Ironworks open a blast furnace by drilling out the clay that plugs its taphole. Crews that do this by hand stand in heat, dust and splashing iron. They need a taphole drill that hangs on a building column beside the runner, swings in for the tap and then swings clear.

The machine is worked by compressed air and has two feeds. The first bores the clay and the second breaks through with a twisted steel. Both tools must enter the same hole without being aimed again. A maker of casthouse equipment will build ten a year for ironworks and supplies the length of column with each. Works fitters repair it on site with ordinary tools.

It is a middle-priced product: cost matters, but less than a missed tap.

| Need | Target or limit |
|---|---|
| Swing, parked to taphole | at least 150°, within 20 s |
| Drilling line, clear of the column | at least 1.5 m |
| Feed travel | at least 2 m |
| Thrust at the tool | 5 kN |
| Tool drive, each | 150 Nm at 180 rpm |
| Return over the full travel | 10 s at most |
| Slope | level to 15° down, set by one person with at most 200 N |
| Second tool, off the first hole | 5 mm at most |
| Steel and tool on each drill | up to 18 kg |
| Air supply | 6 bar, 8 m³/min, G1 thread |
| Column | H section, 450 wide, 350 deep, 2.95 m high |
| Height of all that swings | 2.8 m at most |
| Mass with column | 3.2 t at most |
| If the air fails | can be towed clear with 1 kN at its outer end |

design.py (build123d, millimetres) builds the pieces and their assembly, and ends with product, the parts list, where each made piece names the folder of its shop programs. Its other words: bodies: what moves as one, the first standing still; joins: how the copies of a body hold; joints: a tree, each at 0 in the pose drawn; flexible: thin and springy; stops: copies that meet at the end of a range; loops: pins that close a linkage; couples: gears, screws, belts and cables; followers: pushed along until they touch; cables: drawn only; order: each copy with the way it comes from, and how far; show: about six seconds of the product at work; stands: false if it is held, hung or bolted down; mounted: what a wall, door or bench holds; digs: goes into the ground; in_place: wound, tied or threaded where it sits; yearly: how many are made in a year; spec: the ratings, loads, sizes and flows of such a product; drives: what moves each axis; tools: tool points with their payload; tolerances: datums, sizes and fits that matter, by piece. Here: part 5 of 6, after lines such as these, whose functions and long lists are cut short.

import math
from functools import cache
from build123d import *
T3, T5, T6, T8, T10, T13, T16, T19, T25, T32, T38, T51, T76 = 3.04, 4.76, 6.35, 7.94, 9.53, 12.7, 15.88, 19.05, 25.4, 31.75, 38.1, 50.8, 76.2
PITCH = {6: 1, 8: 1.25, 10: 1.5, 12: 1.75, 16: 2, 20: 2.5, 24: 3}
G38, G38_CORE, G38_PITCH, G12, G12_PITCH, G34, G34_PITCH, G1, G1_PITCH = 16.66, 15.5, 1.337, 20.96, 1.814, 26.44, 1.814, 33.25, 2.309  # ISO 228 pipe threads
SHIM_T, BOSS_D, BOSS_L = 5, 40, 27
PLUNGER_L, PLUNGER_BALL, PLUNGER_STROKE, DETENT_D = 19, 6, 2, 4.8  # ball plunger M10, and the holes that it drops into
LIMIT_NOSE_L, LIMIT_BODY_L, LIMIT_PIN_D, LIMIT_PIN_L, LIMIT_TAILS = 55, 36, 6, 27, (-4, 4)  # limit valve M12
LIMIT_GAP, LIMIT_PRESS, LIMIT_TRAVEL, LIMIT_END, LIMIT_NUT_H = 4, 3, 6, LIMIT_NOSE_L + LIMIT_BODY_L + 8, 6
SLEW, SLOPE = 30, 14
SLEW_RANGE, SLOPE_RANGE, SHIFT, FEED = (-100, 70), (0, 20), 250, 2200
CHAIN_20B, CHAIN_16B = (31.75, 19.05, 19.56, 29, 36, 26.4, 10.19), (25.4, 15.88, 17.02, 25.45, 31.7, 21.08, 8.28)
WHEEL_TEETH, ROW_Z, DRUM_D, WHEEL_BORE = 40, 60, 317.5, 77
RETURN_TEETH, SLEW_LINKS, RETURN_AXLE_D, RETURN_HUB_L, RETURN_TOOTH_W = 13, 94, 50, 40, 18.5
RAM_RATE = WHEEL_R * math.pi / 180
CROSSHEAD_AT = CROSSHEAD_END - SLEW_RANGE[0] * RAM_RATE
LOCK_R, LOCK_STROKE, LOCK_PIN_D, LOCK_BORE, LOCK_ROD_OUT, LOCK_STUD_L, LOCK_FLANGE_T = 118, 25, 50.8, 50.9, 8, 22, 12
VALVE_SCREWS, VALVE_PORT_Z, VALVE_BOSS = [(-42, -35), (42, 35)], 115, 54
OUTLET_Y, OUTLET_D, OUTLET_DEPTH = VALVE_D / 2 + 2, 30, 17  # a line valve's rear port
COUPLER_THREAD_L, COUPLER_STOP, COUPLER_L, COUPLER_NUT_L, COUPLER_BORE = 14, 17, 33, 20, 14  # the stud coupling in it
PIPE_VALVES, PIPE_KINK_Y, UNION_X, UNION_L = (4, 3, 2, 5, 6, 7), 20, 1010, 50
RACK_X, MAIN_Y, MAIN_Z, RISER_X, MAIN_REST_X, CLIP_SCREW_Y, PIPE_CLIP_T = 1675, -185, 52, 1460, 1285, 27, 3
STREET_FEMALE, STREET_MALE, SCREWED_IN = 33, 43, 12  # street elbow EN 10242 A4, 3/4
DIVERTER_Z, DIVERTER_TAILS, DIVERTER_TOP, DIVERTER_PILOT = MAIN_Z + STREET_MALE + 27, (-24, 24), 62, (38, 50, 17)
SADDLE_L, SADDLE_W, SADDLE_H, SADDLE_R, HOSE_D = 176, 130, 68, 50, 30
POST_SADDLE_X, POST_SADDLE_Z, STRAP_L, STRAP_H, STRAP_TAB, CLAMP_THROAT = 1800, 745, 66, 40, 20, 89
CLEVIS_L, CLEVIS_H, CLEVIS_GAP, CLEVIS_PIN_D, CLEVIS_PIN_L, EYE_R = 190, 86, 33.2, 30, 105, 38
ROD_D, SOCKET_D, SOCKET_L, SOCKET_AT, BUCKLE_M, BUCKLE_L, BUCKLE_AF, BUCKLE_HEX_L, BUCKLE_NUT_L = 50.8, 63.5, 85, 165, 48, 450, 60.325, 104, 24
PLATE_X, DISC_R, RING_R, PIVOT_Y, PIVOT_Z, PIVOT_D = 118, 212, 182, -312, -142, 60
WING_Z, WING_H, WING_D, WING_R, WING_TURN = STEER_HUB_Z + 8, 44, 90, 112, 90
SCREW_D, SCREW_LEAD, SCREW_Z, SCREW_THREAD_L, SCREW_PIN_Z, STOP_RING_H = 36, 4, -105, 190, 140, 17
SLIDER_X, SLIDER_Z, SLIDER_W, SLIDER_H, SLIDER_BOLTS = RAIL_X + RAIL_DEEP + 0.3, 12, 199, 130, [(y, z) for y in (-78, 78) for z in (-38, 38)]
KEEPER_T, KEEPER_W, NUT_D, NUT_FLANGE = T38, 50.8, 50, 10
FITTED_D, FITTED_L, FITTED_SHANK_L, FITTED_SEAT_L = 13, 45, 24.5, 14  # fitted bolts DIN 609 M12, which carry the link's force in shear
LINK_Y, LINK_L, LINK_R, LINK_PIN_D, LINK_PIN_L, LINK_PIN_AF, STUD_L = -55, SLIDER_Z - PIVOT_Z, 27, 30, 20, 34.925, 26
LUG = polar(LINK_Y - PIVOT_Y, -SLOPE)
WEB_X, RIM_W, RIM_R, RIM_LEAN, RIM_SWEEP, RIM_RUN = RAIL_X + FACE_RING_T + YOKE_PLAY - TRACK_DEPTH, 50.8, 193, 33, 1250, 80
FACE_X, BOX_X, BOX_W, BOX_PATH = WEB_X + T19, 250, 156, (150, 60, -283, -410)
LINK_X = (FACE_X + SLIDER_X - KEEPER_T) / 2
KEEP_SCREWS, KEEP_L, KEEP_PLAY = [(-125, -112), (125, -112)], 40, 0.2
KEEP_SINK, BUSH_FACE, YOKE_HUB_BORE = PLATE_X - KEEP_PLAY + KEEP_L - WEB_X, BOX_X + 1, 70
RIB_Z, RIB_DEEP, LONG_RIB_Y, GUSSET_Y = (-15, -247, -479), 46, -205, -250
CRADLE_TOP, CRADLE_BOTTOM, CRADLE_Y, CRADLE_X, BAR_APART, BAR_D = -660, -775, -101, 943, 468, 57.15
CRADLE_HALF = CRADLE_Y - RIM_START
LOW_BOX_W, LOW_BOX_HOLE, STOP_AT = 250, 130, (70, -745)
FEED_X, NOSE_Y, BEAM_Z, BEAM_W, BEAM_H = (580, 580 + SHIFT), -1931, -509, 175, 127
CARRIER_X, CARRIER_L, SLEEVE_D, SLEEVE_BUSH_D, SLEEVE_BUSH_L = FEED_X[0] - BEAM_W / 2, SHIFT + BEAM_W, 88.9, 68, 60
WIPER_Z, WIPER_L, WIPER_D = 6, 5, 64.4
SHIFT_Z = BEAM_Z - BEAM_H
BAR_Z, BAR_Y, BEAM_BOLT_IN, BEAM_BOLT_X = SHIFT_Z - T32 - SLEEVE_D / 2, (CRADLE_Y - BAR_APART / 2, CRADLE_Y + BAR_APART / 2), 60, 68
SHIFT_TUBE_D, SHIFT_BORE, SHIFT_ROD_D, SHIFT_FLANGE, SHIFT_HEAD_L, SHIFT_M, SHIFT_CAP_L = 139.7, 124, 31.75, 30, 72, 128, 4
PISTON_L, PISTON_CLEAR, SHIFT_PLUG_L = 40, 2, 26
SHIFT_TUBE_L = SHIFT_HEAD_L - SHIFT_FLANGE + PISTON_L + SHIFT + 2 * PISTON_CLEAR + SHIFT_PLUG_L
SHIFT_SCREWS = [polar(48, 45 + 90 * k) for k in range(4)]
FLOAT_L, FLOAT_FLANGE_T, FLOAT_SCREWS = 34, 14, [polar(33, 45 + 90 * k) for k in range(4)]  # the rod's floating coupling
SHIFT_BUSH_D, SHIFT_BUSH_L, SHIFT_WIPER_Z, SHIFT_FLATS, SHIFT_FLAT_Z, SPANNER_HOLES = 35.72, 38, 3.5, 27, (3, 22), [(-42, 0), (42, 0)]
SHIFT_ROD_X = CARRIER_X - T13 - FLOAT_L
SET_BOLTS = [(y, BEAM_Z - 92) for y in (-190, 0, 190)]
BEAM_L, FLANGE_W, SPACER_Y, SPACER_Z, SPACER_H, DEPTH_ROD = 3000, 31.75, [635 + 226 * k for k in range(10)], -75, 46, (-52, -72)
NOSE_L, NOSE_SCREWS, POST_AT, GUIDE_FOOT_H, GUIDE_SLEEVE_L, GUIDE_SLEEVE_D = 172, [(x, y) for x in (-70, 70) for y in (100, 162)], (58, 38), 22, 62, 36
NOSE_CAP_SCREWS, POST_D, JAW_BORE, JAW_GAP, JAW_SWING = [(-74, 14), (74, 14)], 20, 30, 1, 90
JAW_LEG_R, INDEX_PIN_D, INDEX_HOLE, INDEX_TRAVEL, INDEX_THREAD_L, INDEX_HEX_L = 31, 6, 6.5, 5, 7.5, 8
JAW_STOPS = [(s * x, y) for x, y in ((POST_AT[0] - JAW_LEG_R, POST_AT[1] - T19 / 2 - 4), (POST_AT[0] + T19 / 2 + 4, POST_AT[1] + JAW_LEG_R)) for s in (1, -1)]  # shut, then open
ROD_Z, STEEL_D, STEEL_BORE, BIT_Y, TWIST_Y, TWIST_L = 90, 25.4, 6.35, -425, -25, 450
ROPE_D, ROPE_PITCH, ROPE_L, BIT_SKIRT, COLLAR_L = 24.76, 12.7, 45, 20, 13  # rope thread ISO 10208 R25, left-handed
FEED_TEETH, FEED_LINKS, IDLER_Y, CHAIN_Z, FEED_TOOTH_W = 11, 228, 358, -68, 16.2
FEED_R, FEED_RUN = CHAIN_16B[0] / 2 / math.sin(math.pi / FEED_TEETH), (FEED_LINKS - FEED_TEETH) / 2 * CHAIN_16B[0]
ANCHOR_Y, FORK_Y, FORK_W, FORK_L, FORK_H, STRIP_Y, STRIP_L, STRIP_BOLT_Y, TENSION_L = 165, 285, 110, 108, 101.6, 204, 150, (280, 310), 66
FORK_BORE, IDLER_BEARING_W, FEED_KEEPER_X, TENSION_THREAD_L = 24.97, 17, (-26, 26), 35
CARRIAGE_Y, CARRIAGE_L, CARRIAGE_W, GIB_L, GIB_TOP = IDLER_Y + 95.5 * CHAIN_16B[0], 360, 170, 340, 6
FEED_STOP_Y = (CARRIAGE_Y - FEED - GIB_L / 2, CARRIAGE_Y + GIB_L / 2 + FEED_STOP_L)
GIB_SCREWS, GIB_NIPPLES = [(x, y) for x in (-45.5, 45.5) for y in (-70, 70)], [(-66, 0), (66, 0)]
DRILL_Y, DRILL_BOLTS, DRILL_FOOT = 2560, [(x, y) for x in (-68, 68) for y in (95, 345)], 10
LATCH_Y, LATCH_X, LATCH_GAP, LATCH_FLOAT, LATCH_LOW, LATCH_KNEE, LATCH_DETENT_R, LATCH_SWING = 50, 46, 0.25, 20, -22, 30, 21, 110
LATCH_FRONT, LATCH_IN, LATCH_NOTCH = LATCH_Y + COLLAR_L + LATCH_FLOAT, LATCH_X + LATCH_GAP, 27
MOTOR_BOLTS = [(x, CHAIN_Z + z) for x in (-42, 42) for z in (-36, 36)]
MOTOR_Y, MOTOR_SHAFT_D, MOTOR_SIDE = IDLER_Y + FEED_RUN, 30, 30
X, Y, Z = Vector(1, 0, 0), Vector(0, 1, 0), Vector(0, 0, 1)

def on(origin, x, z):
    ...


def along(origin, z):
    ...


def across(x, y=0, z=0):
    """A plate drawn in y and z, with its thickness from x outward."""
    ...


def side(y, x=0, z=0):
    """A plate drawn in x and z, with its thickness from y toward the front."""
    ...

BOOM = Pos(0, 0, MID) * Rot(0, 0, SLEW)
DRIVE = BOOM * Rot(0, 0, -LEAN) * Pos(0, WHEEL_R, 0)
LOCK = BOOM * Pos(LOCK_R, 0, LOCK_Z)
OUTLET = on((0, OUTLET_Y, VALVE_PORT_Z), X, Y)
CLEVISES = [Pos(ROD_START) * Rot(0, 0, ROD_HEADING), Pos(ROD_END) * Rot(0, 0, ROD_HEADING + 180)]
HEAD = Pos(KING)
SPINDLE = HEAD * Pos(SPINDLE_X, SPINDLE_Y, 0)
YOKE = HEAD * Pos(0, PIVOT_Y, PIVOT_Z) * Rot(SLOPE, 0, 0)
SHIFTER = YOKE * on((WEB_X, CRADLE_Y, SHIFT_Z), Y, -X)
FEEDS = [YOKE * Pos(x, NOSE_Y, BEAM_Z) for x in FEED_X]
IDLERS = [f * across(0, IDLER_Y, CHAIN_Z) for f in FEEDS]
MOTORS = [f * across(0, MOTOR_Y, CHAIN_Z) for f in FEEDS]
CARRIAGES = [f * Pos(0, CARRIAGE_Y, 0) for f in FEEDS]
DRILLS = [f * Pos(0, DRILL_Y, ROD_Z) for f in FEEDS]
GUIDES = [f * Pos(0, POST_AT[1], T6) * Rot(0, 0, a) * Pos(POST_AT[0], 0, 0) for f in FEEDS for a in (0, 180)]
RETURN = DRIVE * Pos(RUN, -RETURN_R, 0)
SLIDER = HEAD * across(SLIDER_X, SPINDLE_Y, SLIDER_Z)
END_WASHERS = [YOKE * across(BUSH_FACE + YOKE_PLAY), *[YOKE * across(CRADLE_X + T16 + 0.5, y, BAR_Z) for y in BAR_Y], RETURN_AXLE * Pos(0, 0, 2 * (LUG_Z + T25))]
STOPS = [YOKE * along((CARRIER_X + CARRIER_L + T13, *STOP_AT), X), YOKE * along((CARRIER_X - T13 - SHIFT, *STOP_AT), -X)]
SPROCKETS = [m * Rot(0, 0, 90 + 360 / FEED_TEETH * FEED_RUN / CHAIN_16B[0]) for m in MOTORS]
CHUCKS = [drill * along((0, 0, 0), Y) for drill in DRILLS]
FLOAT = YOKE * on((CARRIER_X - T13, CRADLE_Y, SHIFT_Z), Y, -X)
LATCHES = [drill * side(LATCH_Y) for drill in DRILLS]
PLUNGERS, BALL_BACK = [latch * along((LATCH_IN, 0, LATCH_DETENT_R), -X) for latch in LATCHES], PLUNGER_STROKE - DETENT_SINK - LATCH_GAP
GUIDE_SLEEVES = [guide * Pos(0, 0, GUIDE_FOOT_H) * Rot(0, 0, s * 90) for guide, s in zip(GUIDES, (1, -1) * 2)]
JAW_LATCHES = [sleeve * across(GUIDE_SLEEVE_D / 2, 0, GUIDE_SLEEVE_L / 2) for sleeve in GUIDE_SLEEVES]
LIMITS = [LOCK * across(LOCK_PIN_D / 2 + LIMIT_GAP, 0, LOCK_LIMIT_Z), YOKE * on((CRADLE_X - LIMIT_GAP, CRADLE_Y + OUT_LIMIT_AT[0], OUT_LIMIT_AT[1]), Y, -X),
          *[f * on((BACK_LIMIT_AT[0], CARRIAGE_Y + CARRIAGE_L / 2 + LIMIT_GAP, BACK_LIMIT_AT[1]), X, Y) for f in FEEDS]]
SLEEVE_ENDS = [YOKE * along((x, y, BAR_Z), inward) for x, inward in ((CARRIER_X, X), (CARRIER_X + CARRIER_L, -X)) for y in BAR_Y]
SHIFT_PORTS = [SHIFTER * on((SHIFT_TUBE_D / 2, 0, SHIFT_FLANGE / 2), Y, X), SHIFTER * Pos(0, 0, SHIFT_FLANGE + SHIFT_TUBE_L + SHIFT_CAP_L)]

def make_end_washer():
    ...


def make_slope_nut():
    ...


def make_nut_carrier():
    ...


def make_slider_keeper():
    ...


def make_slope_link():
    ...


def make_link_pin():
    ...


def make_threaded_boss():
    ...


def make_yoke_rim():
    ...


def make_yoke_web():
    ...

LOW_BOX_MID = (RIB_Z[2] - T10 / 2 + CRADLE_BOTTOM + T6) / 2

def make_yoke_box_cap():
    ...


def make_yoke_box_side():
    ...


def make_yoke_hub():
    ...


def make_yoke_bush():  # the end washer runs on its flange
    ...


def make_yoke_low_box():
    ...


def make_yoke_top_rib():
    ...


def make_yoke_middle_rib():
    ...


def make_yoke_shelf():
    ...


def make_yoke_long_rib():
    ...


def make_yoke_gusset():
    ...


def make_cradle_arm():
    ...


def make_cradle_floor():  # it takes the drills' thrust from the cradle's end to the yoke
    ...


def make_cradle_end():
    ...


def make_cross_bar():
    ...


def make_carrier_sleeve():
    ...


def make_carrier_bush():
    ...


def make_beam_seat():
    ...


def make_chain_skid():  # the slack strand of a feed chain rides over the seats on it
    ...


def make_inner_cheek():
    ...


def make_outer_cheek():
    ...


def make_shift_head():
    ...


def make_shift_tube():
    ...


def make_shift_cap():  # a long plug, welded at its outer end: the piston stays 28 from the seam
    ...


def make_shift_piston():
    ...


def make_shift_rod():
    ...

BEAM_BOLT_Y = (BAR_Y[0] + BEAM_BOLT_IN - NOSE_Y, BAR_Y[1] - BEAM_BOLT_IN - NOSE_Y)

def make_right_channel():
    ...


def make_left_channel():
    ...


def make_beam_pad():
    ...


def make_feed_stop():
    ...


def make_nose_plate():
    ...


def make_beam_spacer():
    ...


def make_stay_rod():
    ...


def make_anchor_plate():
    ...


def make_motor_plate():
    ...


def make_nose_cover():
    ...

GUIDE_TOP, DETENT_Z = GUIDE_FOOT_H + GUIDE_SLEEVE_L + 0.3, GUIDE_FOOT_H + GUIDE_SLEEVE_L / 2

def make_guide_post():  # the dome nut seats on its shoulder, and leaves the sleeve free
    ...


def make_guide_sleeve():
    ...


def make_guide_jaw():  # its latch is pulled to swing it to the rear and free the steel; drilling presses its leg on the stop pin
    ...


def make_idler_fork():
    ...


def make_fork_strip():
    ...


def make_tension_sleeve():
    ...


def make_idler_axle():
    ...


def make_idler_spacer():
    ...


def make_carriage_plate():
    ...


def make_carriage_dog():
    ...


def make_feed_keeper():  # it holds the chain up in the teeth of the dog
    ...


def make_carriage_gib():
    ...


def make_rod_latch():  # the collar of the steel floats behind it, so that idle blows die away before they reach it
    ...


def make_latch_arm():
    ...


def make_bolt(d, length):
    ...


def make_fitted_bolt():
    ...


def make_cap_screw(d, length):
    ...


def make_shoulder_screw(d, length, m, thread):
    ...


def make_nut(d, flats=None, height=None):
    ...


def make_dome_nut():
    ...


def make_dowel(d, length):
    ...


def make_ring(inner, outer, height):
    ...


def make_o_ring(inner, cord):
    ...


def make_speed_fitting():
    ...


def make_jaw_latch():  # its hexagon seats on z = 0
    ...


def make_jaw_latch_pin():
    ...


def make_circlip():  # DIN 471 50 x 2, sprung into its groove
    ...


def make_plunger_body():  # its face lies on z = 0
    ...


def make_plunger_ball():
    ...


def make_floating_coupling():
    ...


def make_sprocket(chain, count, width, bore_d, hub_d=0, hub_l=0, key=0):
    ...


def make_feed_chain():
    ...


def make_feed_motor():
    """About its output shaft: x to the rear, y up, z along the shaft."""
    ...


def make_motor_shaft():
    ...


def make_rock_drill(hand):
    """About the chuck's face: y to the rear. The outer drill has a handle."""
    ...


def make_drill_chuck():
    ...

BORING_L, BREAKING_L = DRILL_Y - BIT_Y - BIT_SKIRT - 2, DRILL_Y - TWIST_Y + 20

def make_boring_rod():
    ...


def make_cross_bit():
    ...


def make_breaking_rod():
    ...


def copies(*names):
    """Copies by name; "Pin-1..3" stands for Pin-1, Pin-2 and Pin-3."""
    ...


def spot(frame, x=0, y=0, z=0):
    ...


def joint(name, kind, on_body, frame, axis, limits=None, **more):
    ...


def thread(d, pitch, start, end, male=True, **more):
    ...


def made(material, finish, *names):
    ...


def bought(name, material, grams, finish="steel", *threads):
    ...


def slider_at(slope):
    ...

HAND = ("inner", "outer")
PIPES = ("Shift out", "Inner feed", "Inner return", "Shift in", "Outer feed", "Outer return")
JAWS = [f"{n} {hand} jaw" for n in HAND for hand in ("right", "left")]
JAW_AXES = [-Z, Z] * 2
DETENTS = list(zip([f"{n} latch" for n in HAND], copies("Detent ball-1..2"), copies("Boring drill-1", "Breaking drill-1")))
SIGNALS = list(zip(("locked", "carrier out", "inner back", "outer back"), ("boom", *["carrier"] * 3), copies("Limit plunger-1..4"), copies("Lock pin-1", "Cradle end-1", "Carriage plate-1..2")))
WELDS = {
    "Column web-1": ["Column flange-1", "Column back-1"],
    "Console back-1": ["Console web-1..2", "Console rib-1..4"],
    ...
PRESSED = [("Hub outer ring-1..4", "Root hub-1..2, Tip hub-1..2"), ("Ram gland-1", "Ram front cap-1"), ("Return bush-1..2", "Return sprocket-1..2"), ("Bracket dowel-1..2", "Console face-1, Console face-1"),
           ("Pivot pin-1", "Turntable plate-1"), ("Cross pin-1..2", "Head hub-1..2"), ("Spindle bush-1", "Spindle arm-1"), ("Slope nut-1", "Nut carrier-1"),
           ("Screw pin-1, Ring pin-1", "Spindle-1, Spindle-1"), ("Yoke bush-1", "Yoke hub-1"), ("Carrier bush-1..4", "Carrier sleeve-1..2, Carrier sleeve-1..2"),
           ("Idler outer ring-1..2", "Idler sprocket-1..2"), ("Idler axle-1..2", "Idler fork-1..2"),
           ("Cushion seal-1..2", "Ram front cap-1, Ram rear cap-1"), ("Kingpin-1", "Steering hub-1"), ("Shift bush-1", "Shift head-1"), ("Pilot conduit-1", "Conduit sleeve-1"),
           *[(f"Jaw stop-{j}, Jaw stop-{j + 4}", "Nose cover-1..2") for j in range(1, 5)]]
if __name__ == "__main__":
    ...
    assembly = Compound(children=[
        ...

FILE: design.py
        SPINDLE * Pos(0, 0, SLIDER_Z - T76 / 2) * make_nut_carrier(),  # Nut carrier-1
        SPINDLE * Pos(0, 0, SLIDER_Z - T76 / 2) * make_slope_nut(),  # Slope nut-1
        SPINDLE * Pos(0, 0, SLIDER_Z + T76 / 2 + 0.05) * Rot(0, 0, -90) * make_circlip(),  # Circlip-1
        *[SLIDER * Rot(0, 0, a) * make_slider_keeper() for a in (180, 0)],  # Slider keeper
        *[SLIDER * Pos(y, z, T13) * make_fitted_bolt() for y, z in SLIDER_BOLTS],  # Keeper bolt
        HEAD * across(LINK_X - T16 / 2, LINK_Y, PIVOT_Z + LINK_L / 2) * Rot(0, 0, 90) * make_slope_link(),  # Slope link-1
        *[HEAD * along((x, LINK_Y, z), way) * make_link_pin() for x, z, way in ((SLIDER_X - KEEPER_T, SLIDER_Z, -X), (FACE_X, PIVOT_Z, X))],  # Link pin

        YOKE * across(WEB_X) * make_yoke_web(),  # Yoke web-1
        YOKE * across(FACE_X) * make_yoke_rim(),  # Yoke rim-1
        YOKE * across(FACE_X) * make_yoke_hub(),  # Yoke hub-1
        YOKE * across(FACE_X - BOSS_L, *LUG) * make_threaded_boss(),  # Threaded boss-1
        *[YOKE * on((FACE_X, y, 0), -Z, -Y) * make_yoke_box_side() for y in (T8 - BOX_W / 2, BOX_W / 2)],  # Yoke box side
        YOKE * on((FACE_X, 0, 0), -Z, X) * make_yoke_box_cap(),  # Yoke box cap-1
        YOKE * Pos(FACE_X, 0, RIB_Z[0] - T10 / 2) * make_yoke_top_rib(),  # Yoke top rib-1
        YOKE * Pos(FACE_X, 0, RIB_Z[1] - T10 / 2) * make_yoke_middle_rib(),  # Yoke middle rib-1

        YOKE * Pos(FACE_X, 0, RIB_Z[2] - T10 / 2) * make_yoke_shelf(),  # Yoke shelf-1
        *[YOKE * side(LONG_RIB_Y + T10 / 2, FACE_X, z + T10 / 2) * make_yoke_long_rib() for z in RIB_Z[1:]],  # Yoke long rib
        YOKE * side(GUSSET_Y, FACE_X, RIB_Z[2] + T10 / 2) * make_yoke_gusset(),  # Yoke gusset-1
        YOKE * across(FACE_X, CRADLE_Y, LOW_BOX_MID) * make_yoke_low_box(),  # Yoke low box-1
        *[YOKE * side(CRADLE_Y + s * CRADLE_HALF + T13 / 2) * make_cradle_arm() for s in (-1, 1)],  # Cradle arm
        YOKE * Pos(0, CRADLE_Y, 0) * Rot(0, 0, 90) * make_cradle_floor(),  # Cradle floor-1
        YOKE * across(CRADLE_X) * make_cradle_end(),  # Cradle end-1
        YOKE * across(FACE_X) * make_yoke_bush(),  # Yoke bush-1
        *[YOKE * along((WEB_X + KEEP_SINK, y, z), -X) * make_shoulder_screw(20, KEEP_L, 16, 22) for y, z in KEEP_SCREWS],  # Keep screw
        *[place * make_end_washer() for place in END_WASHERS],  # End washer
        *[place * Pos(0, 0, 8) * make_bolt(24, 40) for place in END_WASHERS],  # End bolt with thread lock
        *[YOKE * across(FACE_X, y, BAR_Z) * make_cross_bar() for y in BAR_Y],  # Cross bar
        *[YOKE * along((WEB_X, y, BAR_Z), -X) * make_bolt(24, 55) for y in BAR_Y],  # Bar bolt with thread lock
        STOPS[0] * Pos(0, 0, 55) * make_bolt(16, 55),  # Outer stop-1
        STOPS[1] * Pos(0, 0, 100) * make_bolt(16, 100),  # Inner stop-1
        *[YOKE * along((x, *STOP_AT), way) * make_nut(16) for x, way in ((CRADLE_X + T16, X), (WEB_X, -X))],  # Stop nut
        YOKE * across(CARRIER_X - T13, CRADLE_Y) * make_inner_cheek(),  # Inner cheek-1
        *[YOKE * across(CARRIER_X, y, BAR_Z) * make_carrier_sleeve() for y in BAR_Y],  # Carrier sleeve
        *[YOKE * Pos(CARRIER_X + CARRIER_L / 2, y, SHIFT_Z - T32) * Rot(0, 0, a) * make_beam_seat() for y, a in zip(BAR_Y, (0, 180))],  # Beam seat
        *[YOKE * Pos(x, CRADLE_Y, SHIFT_Z) * Rot(0, 0, 90) * make_chain_skid() for x in FEED_X],  # Chain skid
        YOKE * across(CARRIER_X + CARRIER_L, CRADLE_Y) * make_outer_cheek(),  # Outer cheek-1
        *[end * make_carrier_bush() for end in SLEEVE_ENDS],  # Carrier bush
        *[end * Pos(0, 0, WIPER_Z) * make_ring(57, WIPER_D + 0.8, WIPER_L) for end in SLEEVE_ENDS],  # Bar wiper
        *[YOKE * across(CARRIER_X + CARRIER_L + 20, CRADLE_Y + y, z) * make_bolt(10, 20) for y, z in SET_BOLTS],  # Set bolt
        FLOAT * make_floating_coupling(),  # Floating coupling-1
        *[FLOAT * Pos(x, y, FLOAT_FLANGE_T) * make_bolt(10, 25) for x, y in FLOAT_SCREWS],  # Coupling bolt
        SHIFTER * make_shift_head(),  # Shift head-1
        SHIFTER * Pos(0, 0, SHIFT_FLANGE) * make_shift_tube(),  # Shift tube-1
        SHIFTER * Pos(0, 0, SHIFT_FLANGE + SHIFT_TUBE_L) * make_shift_cap(),  # Shift cap-1
        SHIFTER * Pos(0, 0, WEB_X - SHIFT_ROD_X) * make_shift_rod(),  # Shift rod-1
        SHIFTER * Pos(0, 0, SHIFT_HEAD_L + PISTON_CLEAR) * make_shift_piston(),  # Shift piston-1
        *[SHIFTER * Pos(0, 0, z) * make_o_ring(115.5, 5) for z in (63, SHIFT_HEAD_L + PISTON_CLEAR + PISTON_L / 2)],  # Shift seal
        SHIFTER * Pos(0, 0, 14.75) * make_o_ring(31.5, 3.5),  # Shift rod seal-1
        SHIFTER * Pos(0, 0, SHIFT_WIPER_Z) * make_ring(31, 39, 5),  # Shift wiper-1
        SHIFTER * Pos(0, 0, SHIFT_HEAD_L - SHIFT_BUSH_L) * make_ring(SHIFT_ROD_D + 0.08, SHIFT_BUSH_D, SHIFT_BUSH_L),  # Shift bush-1
        *[YOKE * across(FACE_X, CRADLE_Y + y, SHIFT_Z + z) * make_bolt(12, 35) for y, z in SHIFT_SCREWS],  # Shift bolt
        *[place * make_speed_fitting() for place in SHIFT_PORTS],  # Shift fitting
        *[f * along((s * BEAM_BOLT_X, y, -BEAM_H - T32), -Z) * make_bolt(12, 55) for f in FEEDS for s in (-1, 1) for y in BEAM_BOLT_Y],  # Beam bolt

        *[f * make_left_channel() for f in FEEDS],  # Left channel
        *[f * make_right_channel() for f in FEEDS],  # Right channel
        *[f * side(y + T10 / 2) * make_beam_spacer() for f in FEEDS for y in SPACER_Y],  # Beam spacer
        *[f * side(ANCHOR_Y + T19) * make_anchor_plate() for f in FEEDS],  # Anchor plate
        *[f * Pos(s * BEAM_BOLT_X, y, T8 - BEAM_H) * make_beam_pad() for f in FEEDS for s in (-1, 1) for y in BEAM_BOLT_Y],  # Beam pad
        FEEDS[1] * along((DEPTH_ROD[0], SPACER_Y[0] - 100, DEPTH_ROD[1]), Y) * make_stay_rod(),  # Stay rod-1
        *[f * Pos(s * BEAM_BOLT_X, y, 0) * make_feed_stop() for f in FEEDS for y in FEED_STOP_Y for s in (-1, 1)],  # Feed stop
        *[f * side(T8) * make_nose_plate() for f in FEEDS],  # Nose plate
        *[f * side(BEAM_L + T16) * make_motor_plate() for f in FEEDS],  # Motor plate
        *[f * side(FORK_Y + T8) * make_idler_fork() for f in FEEDS],  # Idler fork
        *[f * along((0, FORK_Y - TENSION_L, CHAIN_Z), Y) * make_tension_sleeve() for f in FEEDS],  # Tension sleeve
        *[f * Pos(s * BEAM_BOLT_X, STRIP_Y, 0) * make_fork_strip() for f in FEEDS for s in (-1, 1)],  # Fork strip
        *[idler * Rot(0, 0, 90) * make_sprocket(CHAIN_16B, FEED_TEETH, FEED_TOOTH_W, 41.97) for idler in IDLERS],  # Idler sprocket
        *[idler * Pos(0, 0, -IDLER_BEARING_W / 2) * make_ring(30.06, 42, IDLER_BEARING_W) for idler in IDLERS],  # Idler outer ring
        *[idler * Pos(0, 0, -IDLER_BEARING_W / 2) * make_ring(25, 30, IDLER_BEARING_W) for idler in IDLERS],  # Idler inner ring
        *[idler * along((0, 0, s * IDLER_BEARING_W / 2), s * Z) * make_idler_spacer() for idler in IDLERS for s in (-1, 1)],  # Idler spacer
        *[idler * Pos(0, 0, (1 - FORK_W) / 2) * make_idler_axle() for idler in IDLERS],  # Idler axle
        *[f * side(ANCHOR_Y, 0, CHAIN_Z) * make_bolt(20, 90) for f in FEEDS],  # Tension bolt
        *[f * Pos(s * BEAM_BOLT_X, y, T6) * make_bolt(8, 16) for f in FEEDS for s in (-1, 1) for y in STRIP_BOLT_Y],  # Strip bolt
        *[f * make_nose_cover() for f in FEEDS],  # Nose cover
        *[f * Pos(x, y, T6) * make_bolt(8, 16) for f in FEEDS for x, y in NOSE_SCREWS],  # Nose bolt
        *[f * Pos(x, y, T6) * make_cap_screw(6, 16) for f in FEEDS for x, y in NOSE_CAP_SCREWS],  # Nose screw
        *[f * Pos(*at, 0) * make_dowel(8, 16) for f in FEEDS for at in JAW_STOPS],  # Jaw stop
        *[guide * make_guide_post() for guide in GUIDES],  # Guide post
        *[place * make_guide_sleeve() for place in GUIDE_SLEEVES],  # Guide sleeve
        *[guide * side(T19 / 2, -POST_AT[0], ROD_Z - T6) * make_guide_jaw() for guide in GUIDES],  # Guide jaw
        *[guide * Pos(0, 0, GUIDE_TOP) * make_dome_nut() for guide in GUIDES],  # Dome nut
        *[place * make_jaw_latch() for place in JAW_LATCHES],  # Jaw latch
        *[place * make_jaw_latch_pin() for place in JAW_LATCHES],  # Jaw latch pin
        *[motor * make_feed_motor() for motor in MOTORS],  # Feed motor
        *[place * make_motor_shaft() for place in SPROCKETS],  # Motor shaft
        *[f * side(BEAM_L, x, z) * make_bolt(12, 35) for f in FEEDS for x, z in MOTOR_BOLTS],  # Motor bolt
        *[place * make_sprocket(CHAIN_16B, FEED_TEETH, FEED_TOOTH_W, MOTOR_SHAFT_D, 55, 34, 8) for place in SPROCKETS],  # Drive sprocket
        *[idler * Pos(0, FEED_R, 0) * make_feed_chain() for idler in IDLERS],  # Feed chain
        *[carriage * Rot(0, 0, a) * make_carriage_gib() for carriage in CARRIAGES for a in (180, 0)],  # Carriage gib
        *[carriage * Pos(0, 0, GIB_TOP) * make_carriage_plate() for carriage in CARRIAGES],  # Carriage plate
        *[carriage * on((T13 / 2, 0, CHAIN_Z + FEED_R), Y, -X) * make_carriage_dog() for carriage in CARRIAGES],  # Carriage dog
        *[carriage * Pos(x, y, GIB_TOP + T16) * make_ring(10.5, 20, 2) for carriage in CARRIAGES for x, y in GIB_SCREWS],  # Gib washer
        *[carriage * Pos(x, y, GIB_TOP + T16 + 2) * make_bolt(10, 35) for carriage in CARRIAGES for x, y in GIB_SCREWS],  # Gib bolt
        *[carriage * side(T19 / 2) * make_feed_keeper() for carriage in CARRIAGES],  # Feed keeper
        *[carriage * Pos(x, 0, GIB_TOP + T16) * make_bolt(8, 30) for carriage in CARRIAGES for x in FEED_KEEPER_X],  # Feed keeper bolt
        DRILLS[0] * make_rock_drill(-1),  # Boring drill-1
        DRILLS[1] * make_rock_drill(1),  # Breaking drill-1
        CHUCKS[0] * make_drill_chuck(),  # Boring chuck-1
        CHUCKS[1] * make_drill_chuck(),  # Breaking chuck-1
        *[f * Pos(x, DRILL_Y + y, GIB_TOP + T16 + DRILL_FOOT) * make_bolt(12, 25) for f in FEEDS for x, y in DRILL_BOLTS],  # Drill bolt with thread lock
        *[latch * Pos(0, 0, LATCH_FRONT) * make_rod_latch() for latch in LATCHES],  # Rod latch
        *[latch * on((x, 0, 0), Z, -X) * make_latch_arm() for latch in LATCHES for x in (-LATCH_IN, LATCH_IN + T10)],  # Latch arm
        *[place * make_plunger_body() for place in PLUNGERS],  # Detent
        *[place * Pos(0, 0, -BALL_BACK) * make_plunger_ball() for place in PLUNGERS],  # Detent ball
        *[drill * along((s * LATCH_X, LATCH_Y, 0), s * X) * make_shoulder_screw(12, 10, 10, 16) for drill in DRILLS for s in (-1, 1)],  # Latch screw
        CHUCKS[0] * make_boring_rod(),  # Boring rod-1
        CHUCKS[1] * make_breaking_rod(),  # Breaking rod-1
        FEEDS[0] * along((0, BIT_Y, ROD_Z), -Y) * make_cross_bit(),  # Cross bit-1
    ])


product = {
    "name": "Twin-feed taphole drill",
    "yearly": 10,
    "pieces": {
        **made("structural steel S355", "grey paint", "Column web", "Column flange", "Column back", "Console back", "Console web", "Console rib", "Console face",
               "Bracket base", "Bracket rib", "Bracket shelf", "Bracket hub", "Seat cap", "Steering hub", "Wheel base", "Wheel web", "Wheel rib", "Wheel drum",
               "Lever hub", "Fixed lever", "Pin cap", "Bottom deck", "Root diaphragm", "Tip diaphragm", "Ram saddle", "Lock shelf", "Lock guide", "Root tongue", "Near side", "Far side",
               "Air header", "Header end", "Top deck", "Top border", "Bottom border", "Root hub", "Tip hub", "Upper root cheek", "Lower root cheek", "Right tip cheek",
               "Left tip cheek", "Tip strap", "Access cover", "Ram front cap", "Ram rear cap", "Return lug", "Ram tube", "Crosshead", "Slew dog", "Slew keeper",
               "Inlet socket", "Pipe post", "Pipe rest", "Shift out pipe", "Inner feed pipe", "Inner return pipe", "Shift in pipe", "Outer feed pipe",
               "Outer return pipe", "Drill air pipe", "Pipe hanger", "Pilot conduit", "Exhaust pipe", "Mast foot", "Hose post", "Post arm", "Hose mast", "Saddle cheek",
               "Clevis", "Guide rod tube", "Right rod socket", "Left rod socket", "Head hub", "Turntable plate", "Head top plate", "Head low plate", "Head rib",
               "Face ring", "Guide rail", "Rail foot", "Foot gusset", "Bearing collar", "Spindle arm", "Arm plate", "Steering lever", "Stop ring", "Wing nut", "Wing",
               "Slider plate", "Nut carrier", "Slider keeper", "Slope link", "Yoke web", "Yoke rim", "Yoke hub", "Threaded boss", "Yoke box side", "Yoke box cap",
               "Yoke top rib", "Yoke middle rib", "Yoke shelf", "Yoke long rib", "Yoke gusset", "Cradle arm", "Cradle end", "End washer", "Inner cheek",
               "Carrier sleeve", "Beam seat", "Outer cheek", "Shift head", "Shift tube", "Shift cap", "Left channel", "Right channel", "Beam spacer", "Anchor plate",
               "Beam pad", "Stay rod", "Feed stop", "Nose plate", "Motor plate", "Tension sleeve", "Fork strip", "Nose cover", "Guide post", "Guide sleeve",
               "Carriage plate", "Carriage dog", "Feed keeper", "Cradle floor", "Slew stop", "Valve pad", "Inner feed bend", "Post foot"),
        **made("wear steel 450 HB", "grey paint", "Chain skid", "Guide jaw", "Rod latch", "Latch arm"),
        **made("steel C45", "grey paint", "Chain wheel", "Turnbuckle"),
        **made("phosphor bronze", "bronze", "Thrust washer", "Ram gland", "Spindle bush", "Slope nut", "Yoke bush", "Carrier bush", "Carriage gib"),
        **made("hardened shaft steel", "steel", "Hinge pin", "Ram rod", "Kingpin", "Spindle", "Cross bar", "Shift rod", "Lock pin"),
        **made("cast iron", "cast iron", "Ram piston", "Shift piston"),
        **made("structural steel S355", "steel", "Setting shim", "Return spacer", "Shaft end disc", "Idler spacer"),
        **made("steel C45", "steel", "Return axle", "Pivot pin", "Slope screw", "Link pin", "Idler axle"),
        **made("mild steel S235", "grey paint", "Hose saddle", "Hose strap", "Yoke low box", "Idler fork"),
        **made("cast iron", "grey paint", "Handwheel"),
        **{name: {"bought": size} for name, size in {"Service bolt": "ISO4017 M10x20", "Column bolt": "ISO4017 M24x80", "Column washer": "ISO7089 M24",
            "Column nut": "ISO4032 M24", "Bracket stud": "ROD M24x85 8.8", "Bracket dowel": "ISO2338 12x45", "Bracket washer": "ISO7089 M24", "Bracket nut": "ISO4032 M24",
            "Wheel washer": "ISO7089 M24", "Wheel bolt": "ISO4017 M24x55", "Pin bolt": "ISO4017 M24x45", "Cover bolt": "ISO4017 M8x16", "Ram rod seal": "ORING 50x4",
            "Tie rod": "ROD M16x760 8.8", "Tie nut": "ISO4032 M16", "Ram piston seal": "ORING 236x7", "Piston bolt seal": "ORING 30x3", "Piston bolt": "ISO4017 M24x70",
            "Crosshead bolt": "ISO4017 M24x90", "Slew keeper bolt": "ISO4017 M10x25", "Jack bolt": "ISO4017 M16x80", "Jack nut": "ISO4035 M16",
            "Ram bolt": "ISO4017 M16x40", "Saddle bolt": "ISO4017 M16x150", "Lock screw": "ISO4762 M8x25", "Valve screw": "ISO4762 M8x45", "Valve seal": "ORING 46x3", "Limit nut": "ISO4035 M12",
            "Clevis washer": "ISO7089 M24", "Clevis nut": "ISO4035 M24", "Cross pin": "ISO2338 20x140", "Ring pin": "ISO2338 10x70", "Screw pin": "ISO2338 10x50",
            "Shaft end bolt with thread lock": "ISO4017 M12x25", "Ram tube seal": "ORING 258x3.5",
            "End bolt with thread lock": "ISO4017 M24x40", "Bar bolt with thread lock": "ISO4017 M24x55", "Outer stop": "ISO4017 M16x55", "Inner stop": "ISO4017 M16x100",
            "Stop nut": "ISO4032 M16", "Set bolt": "ISO4017 M10x20", "Shift seal": "ORING 115.5x5", "Shift rod seal": "ORING 31.5x3.5", "Shift bolt": "ISO4017 M12x35",
            "Beam bolt": "ISO4017 M12x55", "Tension bolt": "ISO4017 M20x90", "Strip bolt": "ISO4017 M8x16", "Nose bolt": "ISO4017 M8x16", "Dome nut": "DIN1587 M16",
            "Motor bolt": "ISO4017 M12x35", "Gib bolt": "ISO4017 M10x35", "Feed keeper bolt": "ISO4017 M8x30", "Drill bolt with thread lock": "ISO4017 M12x25",
            "Clip screw": "ISO4762 M6x16", "Coupling bolt": "ISO4017 M10x25", "Nose screw": "ISO4762 M6x16", "Jaw stop": "ISO2338 8x16", "Gib washer": "ISO7089 M10"}.items()},
        "Service unit": bought("air service unit G1 with cock, separator and oiler, 10 bar", "aluminium", 6500, "grey paint"),
        **dict.fromkeys(("Hinge key", "Kingpin key"), bought("parallel key DIN 6885 A 22x14x80", "steel", 182)),
        "Handwheel key": bought("parallel key DIN 6885 A 10x8x32", "steel", 19),
        **{f"Hub {name} ring": bought("spherical plain bearing GEZ 76 ES-2RS, sealed, 76.2x120.65x66.675", "bearing steel", grams) for name, grams in (("outer", 1250), ("inner", 1850))},
        "Hub circlip": {**bought("spiral retaining ring for a 120.65 bore, 1.83 thick, groove 124.3 x 2", "spring steel", 41, "blackened spring steel"), "flexible": True},
        "Cushion seal": bought("cushion seal 74x88x8 in a steel case, with a check lip", "rubber NBR", 30, "black rubber"),
        "Ram wiper": bought("felt ring 50x58x5", "felt", 2, "grey felt"),
        "Shift wiper": bought("felt ring 31x39x5", "felt", 1, "grey felt"),
        "Shift bush": bought("wrapped plain bush, PTFE-lined, 31.75x35.72x38", "bronze", 62, "bronze"),
        "Floating coupling": bought("floating rod coupling M20 with flange, 2 mm aside", "steel", 710, "zinc steel", thread(20, PITCH[20], FLOAT_L, FLOAT_L - STUD_L - 3, False)),
        "Detent": bought("ball plunger M10 x 19, slot, steel, 20 to 40 N", "steel", 8.9, "blackened steel", thread(10, PITCH[10], -PLUNGER_L, 0)),
        "Detent ball": bought("ball plunger M10 x 19, slot, steel, 20 to 40 N", "steel", 0.9),
        "Jaw latch": bought("index plunger M10x1, short, all steel, pin 6, travel 5", "steel", 9, "blackened steel", thread(10, 1, 0, -INDEX_THREAD_L)),
        "Jaw latch pin": bought("index plunger M10x1, short, all steel, pin 6, travel 5", "steel", 19, "blackened steel"),
        "Limit valve": bought("plunger limit valve, 4 mm ports, threaded nose M12 x 55, travel 6", "brass", 85, "zinc steel", thread(12, PITCH[12], 0, LIMIT_NOSE_L)),
        "Limit plunger": bought("plunger limit valve, 4 mm ports, threaded nose M12 x 55, travel 6", "steel", 6),
        "Saddle washer": bought("thick washer DIN 7349 17x40x6", "steel", 48, "zinc steel"),
        "Pipe union": bought("solder-end union for 1/2 pipe", "brass", 130, "grey paint"),
        "Signal grommet": bought("grommet for a 25 mm hole in 10 mm plate", "rubber", 7, "black rubber"),
        "Bar wiper": bought("felt ring 57x65x5", "felt", 2, "grey felt"),
        "Grease nipple": bought("grease nipple DIN 71412 A M10x1", "steel", 6, "zinc steel", thread(10, 1, 0, -5.5)),
        "Return sprocket": bought("sprocket ISO 606 20B-1, 13 teeth, bore 55 H7", "steel", 1950),
        "Return bush": bought("wrapped plain bush ISO 3547 50x55x40", "bronze", 130, "bronze"),
        "Ram elbow": bought("soft-start swivel elbow G3/8, inlet throttled up to 4 bar, free outlet, swaged on 13 mm hose", "steel", 190, "zinc steel", thread(G38, G38_PITCH, 0, -8)),
        "Shift fitting": bought("two-way throttle fitting G3/8, meter-in and meter-out, swaged on 13 mm hose", "steel", 105, "zinc steel", thread(G38, G38_PITCH, 0, -8)),
        "Inlet fitting": bought("hose fitting G1, swaged on 25 mm hose", "steel", 280, "zinc steel", thread(G1, G1_PITCH, 0, -16)),
        "Pipe fitting": bought("solder-end hose union for 1/2 pipe, swaged on 13 mm hose", "brass", 110, "dark grey paint"),
        "Branch nipple": bought("solder-in branch nipple 6, swaged on 4 mm hose", "brass", 18, "dark grey paint"),
        "Street elbow": bought("street elbow EN 10242 A4, 3/4", "cast iron", 190, "grey paint",
                               thread(G34, G34_PITCH, (STREET_FEMALE, 0, 0), (STREET_FEMALE - SCREWED_IN - 1, 0, 0), False), thread(G34, G34_PITCH, STREET_MALE - SCREWED_IN - 3, STREET_MALE)),
        "Pipe clip": bought("pipe clip DIN 1596, one ear, 27", "steel", 45, "zinc steel"),
        "Pilot coupling": bought("pneumatic multi-coupling, 14 ways, flange socket", "aluminium", 750, "aluminium"),
        "Circlip": {**bought("shaft circlip DIN 471 50 x 2, groove 47 x 2.15", "spring steel", 10, "blackened spring steel"), "flexible": True},
        "Slew chain": bought("roller chain ISO 606 20B-1, 94 links", "steel", 11060),
        "Feed chain": bought("roller chain ISO 606 16B-1, 228 links", "steel", 15600, "blackened steel"),
        "Hose grommet": bought("grommet for a 90 mm hole in 10 mm plate", "rubber", 32, "black rubber"),
        "Conduit sleeve": bought("push-on end sleeve for 3/4 conduit, 18 mm bundle", "rubber", 15, "black rubber"),
        "Lock cylinder": bought("compact air cylinder ISO 21287, bore 50, stroke 25, front flange, male rod, double-acting, 150 N spring in", "aluminium", 720, "aluminium"),
        "Lock cylinder rod": bought("compact air cylinder ISO 21287, bore 50, stroke 25, front flange, male rod, double-acting, 150 N spring in", "steel", 170, "steel",
                                    thread(12, 1.25, LOCK_ROD_OUT, LOCK_ROD_OUT + LOCK_STUD_L)),
        "Drill valve": bought("pilot-operated air valve 3/2 G3/4, O-ring sub-base", "cast iron", 4000, "dark grey paint",
                              thread(G34, G34_PITCH, (0, -VALVE_BOSS, MAIN_Z), (0, SCREWED_IN + 3 - VALVE_BOSS, MAIN_Z), False)),
        "Slew valve": bought("pilot-operated twin air valve, 5/3 G3/8 with exhaust throttles and hand override, and 5/2 G1/8 with spring return, O-ring sub-base", "cast iron", 4000, "dark grey paint"),
        "Line valve": bought("pilot-operated air valve 3/2 G1/2 with exhaust throttle, O-ring sub-base", "cast iron", 4000, "dark grey paint",
                             thread(G12, G12_PITCH, spot(OUTLET), spot(OUTLET, z=-OUTLET_DEPTH), False)),
        "Pipe coupling": bought("compression stud coupling G1/2 with grip ring, for steel pipe 21.3, 16 bar", "steel", 210, "zinc steel", thread(G12, G12_PITCH, 0, -COUPLER_THREAD_L)),
        "Drill diverter": bought("pilot-operated 3/2 diverter valve G3/4, spring return, two hose ferrules", "cast iron", 1500, "grey paint",
                                 thread(G34, G34_PITCH, MAIN_Z + STREET_MALE - SCREWED_IN - DIVERTER_Z, MAIN_Z + STREET_MALE + 3 - DIVERTER_Z, False)),
        "Screw clamp": bought("screw clamp DIN 5117 300x90", "steel", 900, "dark grey paint", thread(12, PITCH[12], (CLAMP_THROAT, 0, -26), (CLAMP_THROAT, 0, -50), False)),
        "Clamp spindle": bought("screw clamp DIN 5117 300x90", "steel", 200, "blackened steel", thread(12, PITCH[12], -72, SADDLE_H - T5)),
        "Right lock nut": bought("thin nut M48x2", "steel", 250, "grey paint", thread(BUCKLE_M, 2, 0, BUCKLE_NUT_L, False)),
        "Left lock nut": bought("thin nut M48x2 left hand", "steel", 250, "grey paint", thread(BUCKLE_M, 2, 0, BUCKLE_NUT_L, False, left=True)),
        "Clevis pin": bought("clevis pin with threaded end and grease way DIN 1445 30x85, M24 cut to 20 long", "steel", 610, "zinc steel",
                             thread(24, PITCH[24], 1 - CLEVIS_H, -CLEVIS_PIN_L), thread(10, 1, 8, -1, False)),
        **{name: bought("thrust ball bearing 51216", "bearing steel", grams) for name, grams in (("Housing washer", 337), ("Ball cage", 228), ("Shaft washer", 346))},
        **{f"Spindle {name}": bought("thrust ball bearing 51110", "bearing steel", grams) for name, grams in (("housing washer", 55), ("ball cage", 45), ("shaft washer", 60))},
        **{f"Idler {name} ring": bought("needle roller bearing NA 4905 RS, sealed, 25x42x17", "bearing steel", grams) for name, grams in (("outer", 62), ("inner", 28))},
        "Keeper bolt": bought("hexagon fitted bolt DIN 609 M12x45 8.8, shank 13 k6", "steel", 60, "zinc steel", thread(12, PITCH[12], -FITTED_SHANK_L, -FITTED_L)),
        "Keep screw": bought("shoulder screw ISO 7379 20x40 M16", "steel", 195, "blackened steel", thread(16, PITCH[16], 0, -22)),
        "Latch screw": bought("shoulder screw ISO 7379 12x10 M10", "steel", 32, "blackened steel", thread(10, PITCH[10], 0, -16)),
        "Idler sprocket": bought("plate sprocket ISO 606 16B-1, 11 teeth, bore 42 N7", "steel", 520),
        "Drive sprocket": bought("sprocket ISO 606 16B-1, 11 teeth, bore 30 H7 with keyway", "steel", 850),
        "Feed motor": bought("air worm gear motor 3 kW, 30:1, 53 rpm, 275 Nm", "cast iron", 40000, "grey paint",
                             *[thread(12, PITCH[12], (BEAM_L + T16 - MOTOR_Y, z - CHAIN_Z, x), (BEAM_L + T16 - MOTOR_Y + 21, z - CHAIN_Z, x), False) for x, z in MOTOR_BOLTS]),
        "Motor shaft": bought("air worm gear motor 3 kW, 30:1, 53 rpm, 275 Nm", "steel", 450, "steel", thread(12, PITCH[12], 0.5 - FEED_TOOTH_W / 2, 26.5 - FEED_TOOTH_W / 2, False)),
        **{f"{tool} drill": bought(f"air rock drill with rotation motor, 150 Nm, 180 rpm, turning {hand}, {hand} inlet", "steel", 26000, "light grey paint",
                                   *[thread(10, PITCH[10], (s * LATCH_X, LATCH_Y, 0), (s * (LATCH_X - 17), LATCH_Y, 0), False) for s in (-1, 1)])
           for tool, hand in (("Boring", "left"), ("Breaking", "right"))},
        **{f"{tool} chuck": bought(f"air rock drill with rotation motor, 150 Nm, 180 rpm, turning {hand}, {hand} inlet", "steel", 1230) for tool, hand in (("Boring", "left"), ("Breaking", "right"))},
        "Boring rod": bought("hollow drill steel 25x3010, carburised, forged shank ISO 723 25x108, rope thread R25", "steel", 11800, "steel",
                             thread(ROPE_D, ROPE_PITCH, -BORING_L, -BORING_L - ROPE_L - 2, left=True)),
        "Cross bit": bought("carbide cross bit 55, rope thread R25", "steel", 370, "blackened steel", thread(ROPE_D, ROPE_PITCH, -BIT_SKIRT, ROPE_L - BIT_SKIRT, False, left=True)),
        "Breaking rod": bought("taphole drill steel 25x3035 with a twisted end, forged shank ISO 723 25x108", "steel", 12000),
    },
    "bodies": {
        "frame": [],
        "boom": copies("Bottom deck-1", "Root diaphragm-1", "Tip diaphragm-1", "Ram saddle-1", "Lock shelf-1", "Lock guide-1", "Root tongue-1", "Near side-1", "Far side-1", "Air header-1",
            "Header end-1..2", "Top deck-1", "Top border-1..2", "Bottom border-1..2", "Root hub-1..2", "Tip hub-1..2", "Upper root cheek-1..2", "Lower root cheek-1..2",
            "Right tip cheek-1..2", "Left tip cheek-1..2", "Tip strap-1..2", "Hub outer ring-1..4", "Hub circlip-1..4", "Grease nipple-1..4", "Access cover-1",
            "Cover bolt-1..14", "Ram front cap-1", "Ram rear cap-1", "Return lug-1..2", "Ram gland-1", "Ram rod seal-1", "Ram tube seal-1..2", "Ram tube-1", "Tie rod-1..4",
            "Tie nut-1..4", "Return spacer-1", "Return axle-1", "Jack bolt-1..2", "Jack nut-1..2", "Ram bolt-1..4", "Saddle bolt-1..2", "Ram elbow-1..2",
            "Slew chain-1..2", "Lock cylinder-1", "Lock screw-1..4", "Inlet socket-1", "Inlet fitting-1", "Hose grommet-1", "Drill valve-1", "Slew valve-1",
            "Line valve-1..6", "Pipe coupling-1..6", "Valve screw-1..16", "Pipe post-1", "Pipe rest-1", "Shift out pipe-1", "Inner feed pipe-1", "Inner return pipe-1", "Shift in pipe-1",
            "Outer feed pipe-1", "Outer return pipe-1", "Drill air pipe-1", "Drill diverter-1", "Pipe fitting-1..6", "Pipe hanger-1", "Pilot conduit-1",
            "Conduit sleeve-1", "Exhaust pipe-1", "Post foot-1", "Hose post-1", "Post arm-1", "Hose saddle-1", "Saddle cheek-1", "Hose strap-1", "Screw clamp-1",
            "Clamp spindle-1", "Housing washer-1", "End washer-4", "End bolt with thread lock-4", "Ram wiper-1", "Cushion seal-1..2", "Branch nipple-1", "Street elbow-1..2",
            "Pipe clip-1", "Clip screw-1", "Setting shim-3..4", "Saddle washer-1..2", "Valve pad-1..8", "Valve seal-1..8", "Inner feed bend-1", "Pipe union-1", "Signal grommet-1",
            "Limit valve-1", "Limit nut-1", "Grease nipple-22"),
        "ram": copies("Ram piston-1", "Ram piston seal-1", "Piston bolt seal-1", "Piston bolt-1", "Ram rod-1", "Setting shim-1", "Crosshead-1", "Slew dog-1..2",
            "Crosshead bolt-1", "Slew keeper-1", "Slew keeper bolt-1..2"),
        "upper return": copies("Return sprocket-1", "Return bush-1"),

        "lower return": copies("Return sprocket-2", "Return bush-2"),
        "lock": copies("Lock cylinder rod-1", "Lock pin-1"),
        "head": copies("Steering hub-1", "Pin cap-3", "Pin bolt-3", "Setting shim-2", "Mast foot-1", "Hose mast-1", "Hose saddle-2", "Saddle cheek-2", "Hose strap-2",
            "Screw clamp-2", "Clamp spindle-2", "Kingpin-1", "Head hub-1..2", "Cross pin-1..2", "Turntable plate-1", "Head top plate-1", "Head low plate-1",
            "Head rib-1", "Face ring-1", "Guide rail-1..2", "Rail foot-1", "Foot gusset-1", "Pivot pin-1", "Ball cage-1", "Shaft washer-1", "Bearing collar-1",
            "Kingpin key-1..2", "Spindle arm-1", "Arm plate-1", "Steering lever-1", "Spindle bush-1", "Spindle housing washer-1", "End washer-1",
            "End bolt with thread lock-1", "Hub inner ring-3..4", "Grease nipple-7..11"),
        "guide rod": copies("Clevis-1..2", "Guide rod tube-1..2", "Right rod socket-1", "Left rod socket-1", "Turnbuckle-1", "Right lock nut-1", "Left lock nut-1",
            "Clevis pin-1..2", "Clevis washer-1..2", "Clevis nut-1..2", "Grease nipple-12..13"),
        "handwheel": copies("Spindle-1", "Stop ring-1", "Ring pin-1", "Spindle ball cage-1", "Spindle shaft washer-1", "Slope screw-1", "Screw pin-1", "Handwheel key-1",
            "Handwheel-1", "Shaft end disc-1", "Shaft end bolt with thread lock-1"),
        "wing nut": copies("Wing nut-1", "Wing-1..2"),
        "slider": copies("Slider plate-1", "Nut carrier-1", "Slope nut-1", "Circlip-1", "Slider keeper-1..2", "Keeper bolt-1..4", "Link pin-1"),
        "link": copies("Slope link-1"),
        "yoke": copies("Link pin-2", "Yoke web-1", "Yoke rim-1", "Yoke hub-1", "Threaded boss-1", "Yoke box side-1..2", "Yoke box cap-1", "Yoke top rib-1",
            "Yoke middle rib-1", "Yoke shelf-1", "Yoke long rib-1..2", "Yoke gusset-1", "Yoke low box-1", "Cradle arm-1..2", "Cradle floor-1", "Cradle end-1", "Yoke bush-1",
            "Keep screw-1..2", "Shift wiper-1", "Shift bush-1", "End washer-2..3", "End bolt with thread lock-2..3", "Cross bar-1..2", "Bar bolt with thread lock-1..2", "Outer stop-1",
            "Inner stop-1", "Stop nut-1..2", "Shift head-1", "Shift tube-1", "Shift cap-1", "Shift seal-1", "Shift rod seal-1", "Shift bolt-1..4", "Shift fitting-1..2"),
        "carrier": copies("Grease nipple-5..6", "Floating coupling-1", "Inner cheek-1", "Carrier sleeve-1..2", "Beam seat-1..2", "Outer cheek-1", "Carrier bush-1..4",
            "Bar wiper-1..4", "Set bolt-1..3", "Shift rod-1", "Shift piston-1", "Shift seal-2", "Beam bolt-1..8", "Left channel-1..2", "Right channel-1..2",
            "Beam spacer-1..20", "Anchor plate-1..2", "Beam pad-1..8", "Stay rod-1", "Feed stop-1..8", "Nose plate-1..2", "Motor plate-1..2", "Idler fork-1..2",
            "Tension sleeve-1..2", "Fork strip-1..4", "Idler inner ring-1..2", "Idler spacer-1..4", "Idler axle-1..2", "Tension bolt-1..2", "Strip bolt-1..8",
            "Nose cover-1..2", "Nose bolt-1..8", "Guide post-1..4", "Nose screw-1..4", "Jaw stop-1..8", "Dome nut-1..4", "Feed motor-1..2", "Motor bolt-1..8",
            "Feed chain-1..2", "Coupling bolt-1..4", "Chain skid-1..2", "Grease nipple-14..17", "Limit valve-2..4", "Limit nut-2..4"),
        "inner carriage": copies("Carriage gib-1..2", "Carriage plate-1", "Carriage dog-1", "Gib bolt-1..4", "Feed keeper-1", "Feed keeper bolt-1..2", "Boring drill-1",
            "Drill bolt with thread lock-1..4", "Latch screw-1..2", "Gib washer-1..4", "Grease nipple-18..19"),
        "inner sprocket": copies("Shaft end disc-2", "Shaft end bolt with thread lock-2", "Motor shaft-1", "Drive sprocket-1"),
        "inner idler": copies("Idler sprocket-1", "Idler outer ring-1"),
        "inner steel": copies("Boring chuck-1", "Boring rod-1", "Cross bit-1"),
        "inner latch": copies("Rod latch-1", "Latch arm-1..2", "Detent-1"),
        "outer carriage": copies("Carriage gib-3..4", "Carriage plate-2", "Carriage dog-2", "Gib bolt-5..8", "Feed keeper-2", "Feed keeper bolt-3..4",
            "Breaking drill-1", "Drill bolt with thread lock-5..8", "Latch screw-3..4", "Gib washer-5..8", "Grease nipple-20..21"),
        "outer sprocket": copies("Shaft end disc-3", "Shaft end bolt with thread lock-3", "Motor shaft-2", "Drive sprocket-2"),
        "outer idler": copies("Idler sprocket-2", "Idler outer ring-2"),
        "outer steel": copies("Breaking chuck-1", "Breaking rod-1"),
        "outer latch": copies("Rod latch-2", "Latch arm-3..4", "Detent-2"),
        **{jaw: copies(f"Guide sleeve-{k}", f"Guide jaw-{k}", f"Jaw latch-{k}") for k, jaw in enumerate(JAWS, 1)},
        **{f"{jaw} pin": [f"Jaw latch pin-{k}"] for k, jaw in enumerate(JAWS, 1)},
        **{name: [plunger] for name, _, plunger, _ in SIGNALS},
        **{f"{body} ball": [ball] for body, ball, _ in DETENTS},
    },
    "joins": [
        *[[first, other, "weld"] for first, others in WELDS.items() for other in copies(*others)],  # MAG fillet welds
        *[[a, b, "press"] for inner, outer in PRESSED for a, b in zip(copies(*inner.split(", ")), copies(*outer.split(", ")))],
        *[[fitting, f"{name} pipe-1", "solder"] for fitting, name in zip(copies("Pipe fitting-1..6", "Branch nipple-1"), (*PIPES, "Shift in"))],  # silver solder, by torch
        *[["Pipe union-1", half, "solder"] for half in ("Inner feed bend-1", "Inner feed pipe-1")],
        *[[f"Pipe coupling-{valve - 1}", f"{name} {'bend' if name == 'Inner feed' else 'pipe'}-1", "crimp"] for valve, name in zip(PIPE_VALVES, PIPES)],
        ["Pipe clip-1", "Drill air pipe-1", "clamp"],
    ],
    "joints": [
        joint("boom", "hinge", "frame", BOOM, Z, SLEW_RANGE),
        joint("ram", "slide", "boom", DRIVE * Pos(CROSSHEAD_AT, 0, 0), X, [a * RAM_RATE for a in SLEW_RANGE]),
        joint("upper return", "hinge", "boom", RETURN * Pos(0, 0, ROW_Z), Z),
        joint("lower return", "hinge", "boom", RETURN * Pos(0, 0, -ROW_Z), Z),
        joint("lock", "slide", "boom", LOCK, Z, (0, LOCK_STROKE), after={"ram": SLEW_RANGE[0] * RAM_RATE}),
        joint("head", "hinge", "boom", HEAD, Z),
        joint("guide rod", "hinge", "frame", CLEVISES[0], Z),
        joint("handwheel", "hinge", "head", SPINDLE, Z, [-360 / SCREW_LEAD * slider_at(a) for a in SLOPE_RANGE[::-1]], holds_by=["Slope screw-1", "Slope nut-1"], after={"wing nut": WING_TURN}),
        joint("wing nut", "screw", "handwheel", SPINDLE * Pos(0, 0, WING_Z), Z, (0, WING_TURN), pitch=2, holds_by=["Wing nut-1", "Spindle shaft washer-1"]),  # the range is the quarter turn that frees the spindle
        joint("slider", "slide", "head", SPINDLE * Pos(0, 0, SLIDER_Z), Z, [slider_at(a) for a in SLOPE_RANGE]),
        joint("link", "hinge", "slider", HEAD * Pos(LINK_X, LINK_Y, SLIDER_Z), X),
        joint("yoke", "hinge", "head", YOKE * Pos(FACE_X, 0, 0), X, [a - SLOPE for a in SLOPE_RANGE]),
        joint("carrier", "slide", "yoke", YOKE * Pos(CARRIER_X, CRADLE_Y, BAR_Z), X, (-SHIFT, 0)),
        *[j for k, n in enumerate(HAND) for j in (
            joint(f"{n} carriage", "slide", "carrier", CARRIAGES[k], -Y, (0, FEED)),
            joint(f"{n} sprocket", "hinge", "carrier", MOTORS[k], Z),
            joint(f"{n} idler", "hinge", "carrier", IDLERS[k], Z),
            joint(f"{n} steel", "hinge", f"{n} carriage", DRILLS[k], Y),
            joint(f"{n} latch", "hinge", f"{n} carriage", DRILLS[k] * Pos(0, LATCH_Y, 0), -X, (0, LATCH_SWING), holds_by=list(DETENTS[k][1:])))],
        *[j for k, jaw in enumerate(JAWS) for j in (
            joint(jaw, "hinge", "carrier", GUIDES[k] * Pos(0, 0, DETENT_Z), JAW_AXES[k], (0, JAW_SWING), holds_by=[f"Jaw latch pin-{k + 1}", f"Guide post-{k + 1}"], after={f"{jaw} pin": INDEX_TRAVEL}),
            joint(f"{jaw} pin", "slide", jaw, JAW_LATCHES[k], Z, (0, INDEX_TRAVEL)))],
        *[joint(f"{body} ball", "slide", body, place, -Z, (-BALL_BACK, PLUNGER_STROKE - BALL_BACK)) for (body, *_), place in zip(DETENTS, PLUNGERS)],
        *[joint(name, "slide", body, place, Z, (-LIMIT_PRESS, LIMIT_TRAVEL - LIMIT_PRESS)) for (name, body, *_), place in zip(SIGNALS, LIMITS)],
    ],
    "loops": [
        {"between": ["guide rod", "head"], "at": spot(CLEVISES[1]), "axis": [0, 0, 1]},
        {"between": ["link", "yoke"], "at": spot(HEAD, LINK_X, LINK_Y, PIVOT_Z), "axis": [1, 0, 0]},
    ],
    "couples": [
        *[c for k, n in enumerate(("upper", "lower"), 1) for c in (
            {"follows": "boom", "drive": "ram", "ratio": 1 / RAM_RATE, "between": [f"Chain wheel-{k}", f"Slew dog-{k}"], "belt": f"Slew chain-{k}"},
            {"follows": f"{n} return", "drive": "ram", "ratio": -WHEEL_TEETH / RETURN_TEETH / RAM_RATE, "between": [f"Return sprocket-{k}", f"Slew dog-{k}"], "belt": f"Slew chain-{k}"})],
        {"follows": "slider", "drive": "handwheel", "ratio": -SCREW_LEAD / 360, "between": ["Slope nut-1", "Slope screw-1"]},
        *[c for k, n in enumerate(HAND, 1) for c in (
            {"follows": f"{n} sprocket", "drive": f"{n} carriage", "ratio": 360 / FEED_TEETH / CHAIN_16B[0], "between": [f"Drive sprocket-{k}", f"Carriage dog-{k}"], "belt": f"Feed chain-{k}"},
            {"follows": f"{n} idler", "drive": f"{n} sprocket", "ratio": 1, "between": [f"Idler sprocket-{k}", f"Drive sprocket-{k}"], "belt": f"Feed chain-{k}"})],
    ],
    "followers": [
        *[{"joint": f"{body} ball", "between": [ball, seat], "toward": -1} for body, ball, seat in DETENTS],
        *[{"joint": name, "between": [plunger, cam], "toward": -1} for name, _, plunger, cam in SIGNALS],
    ],
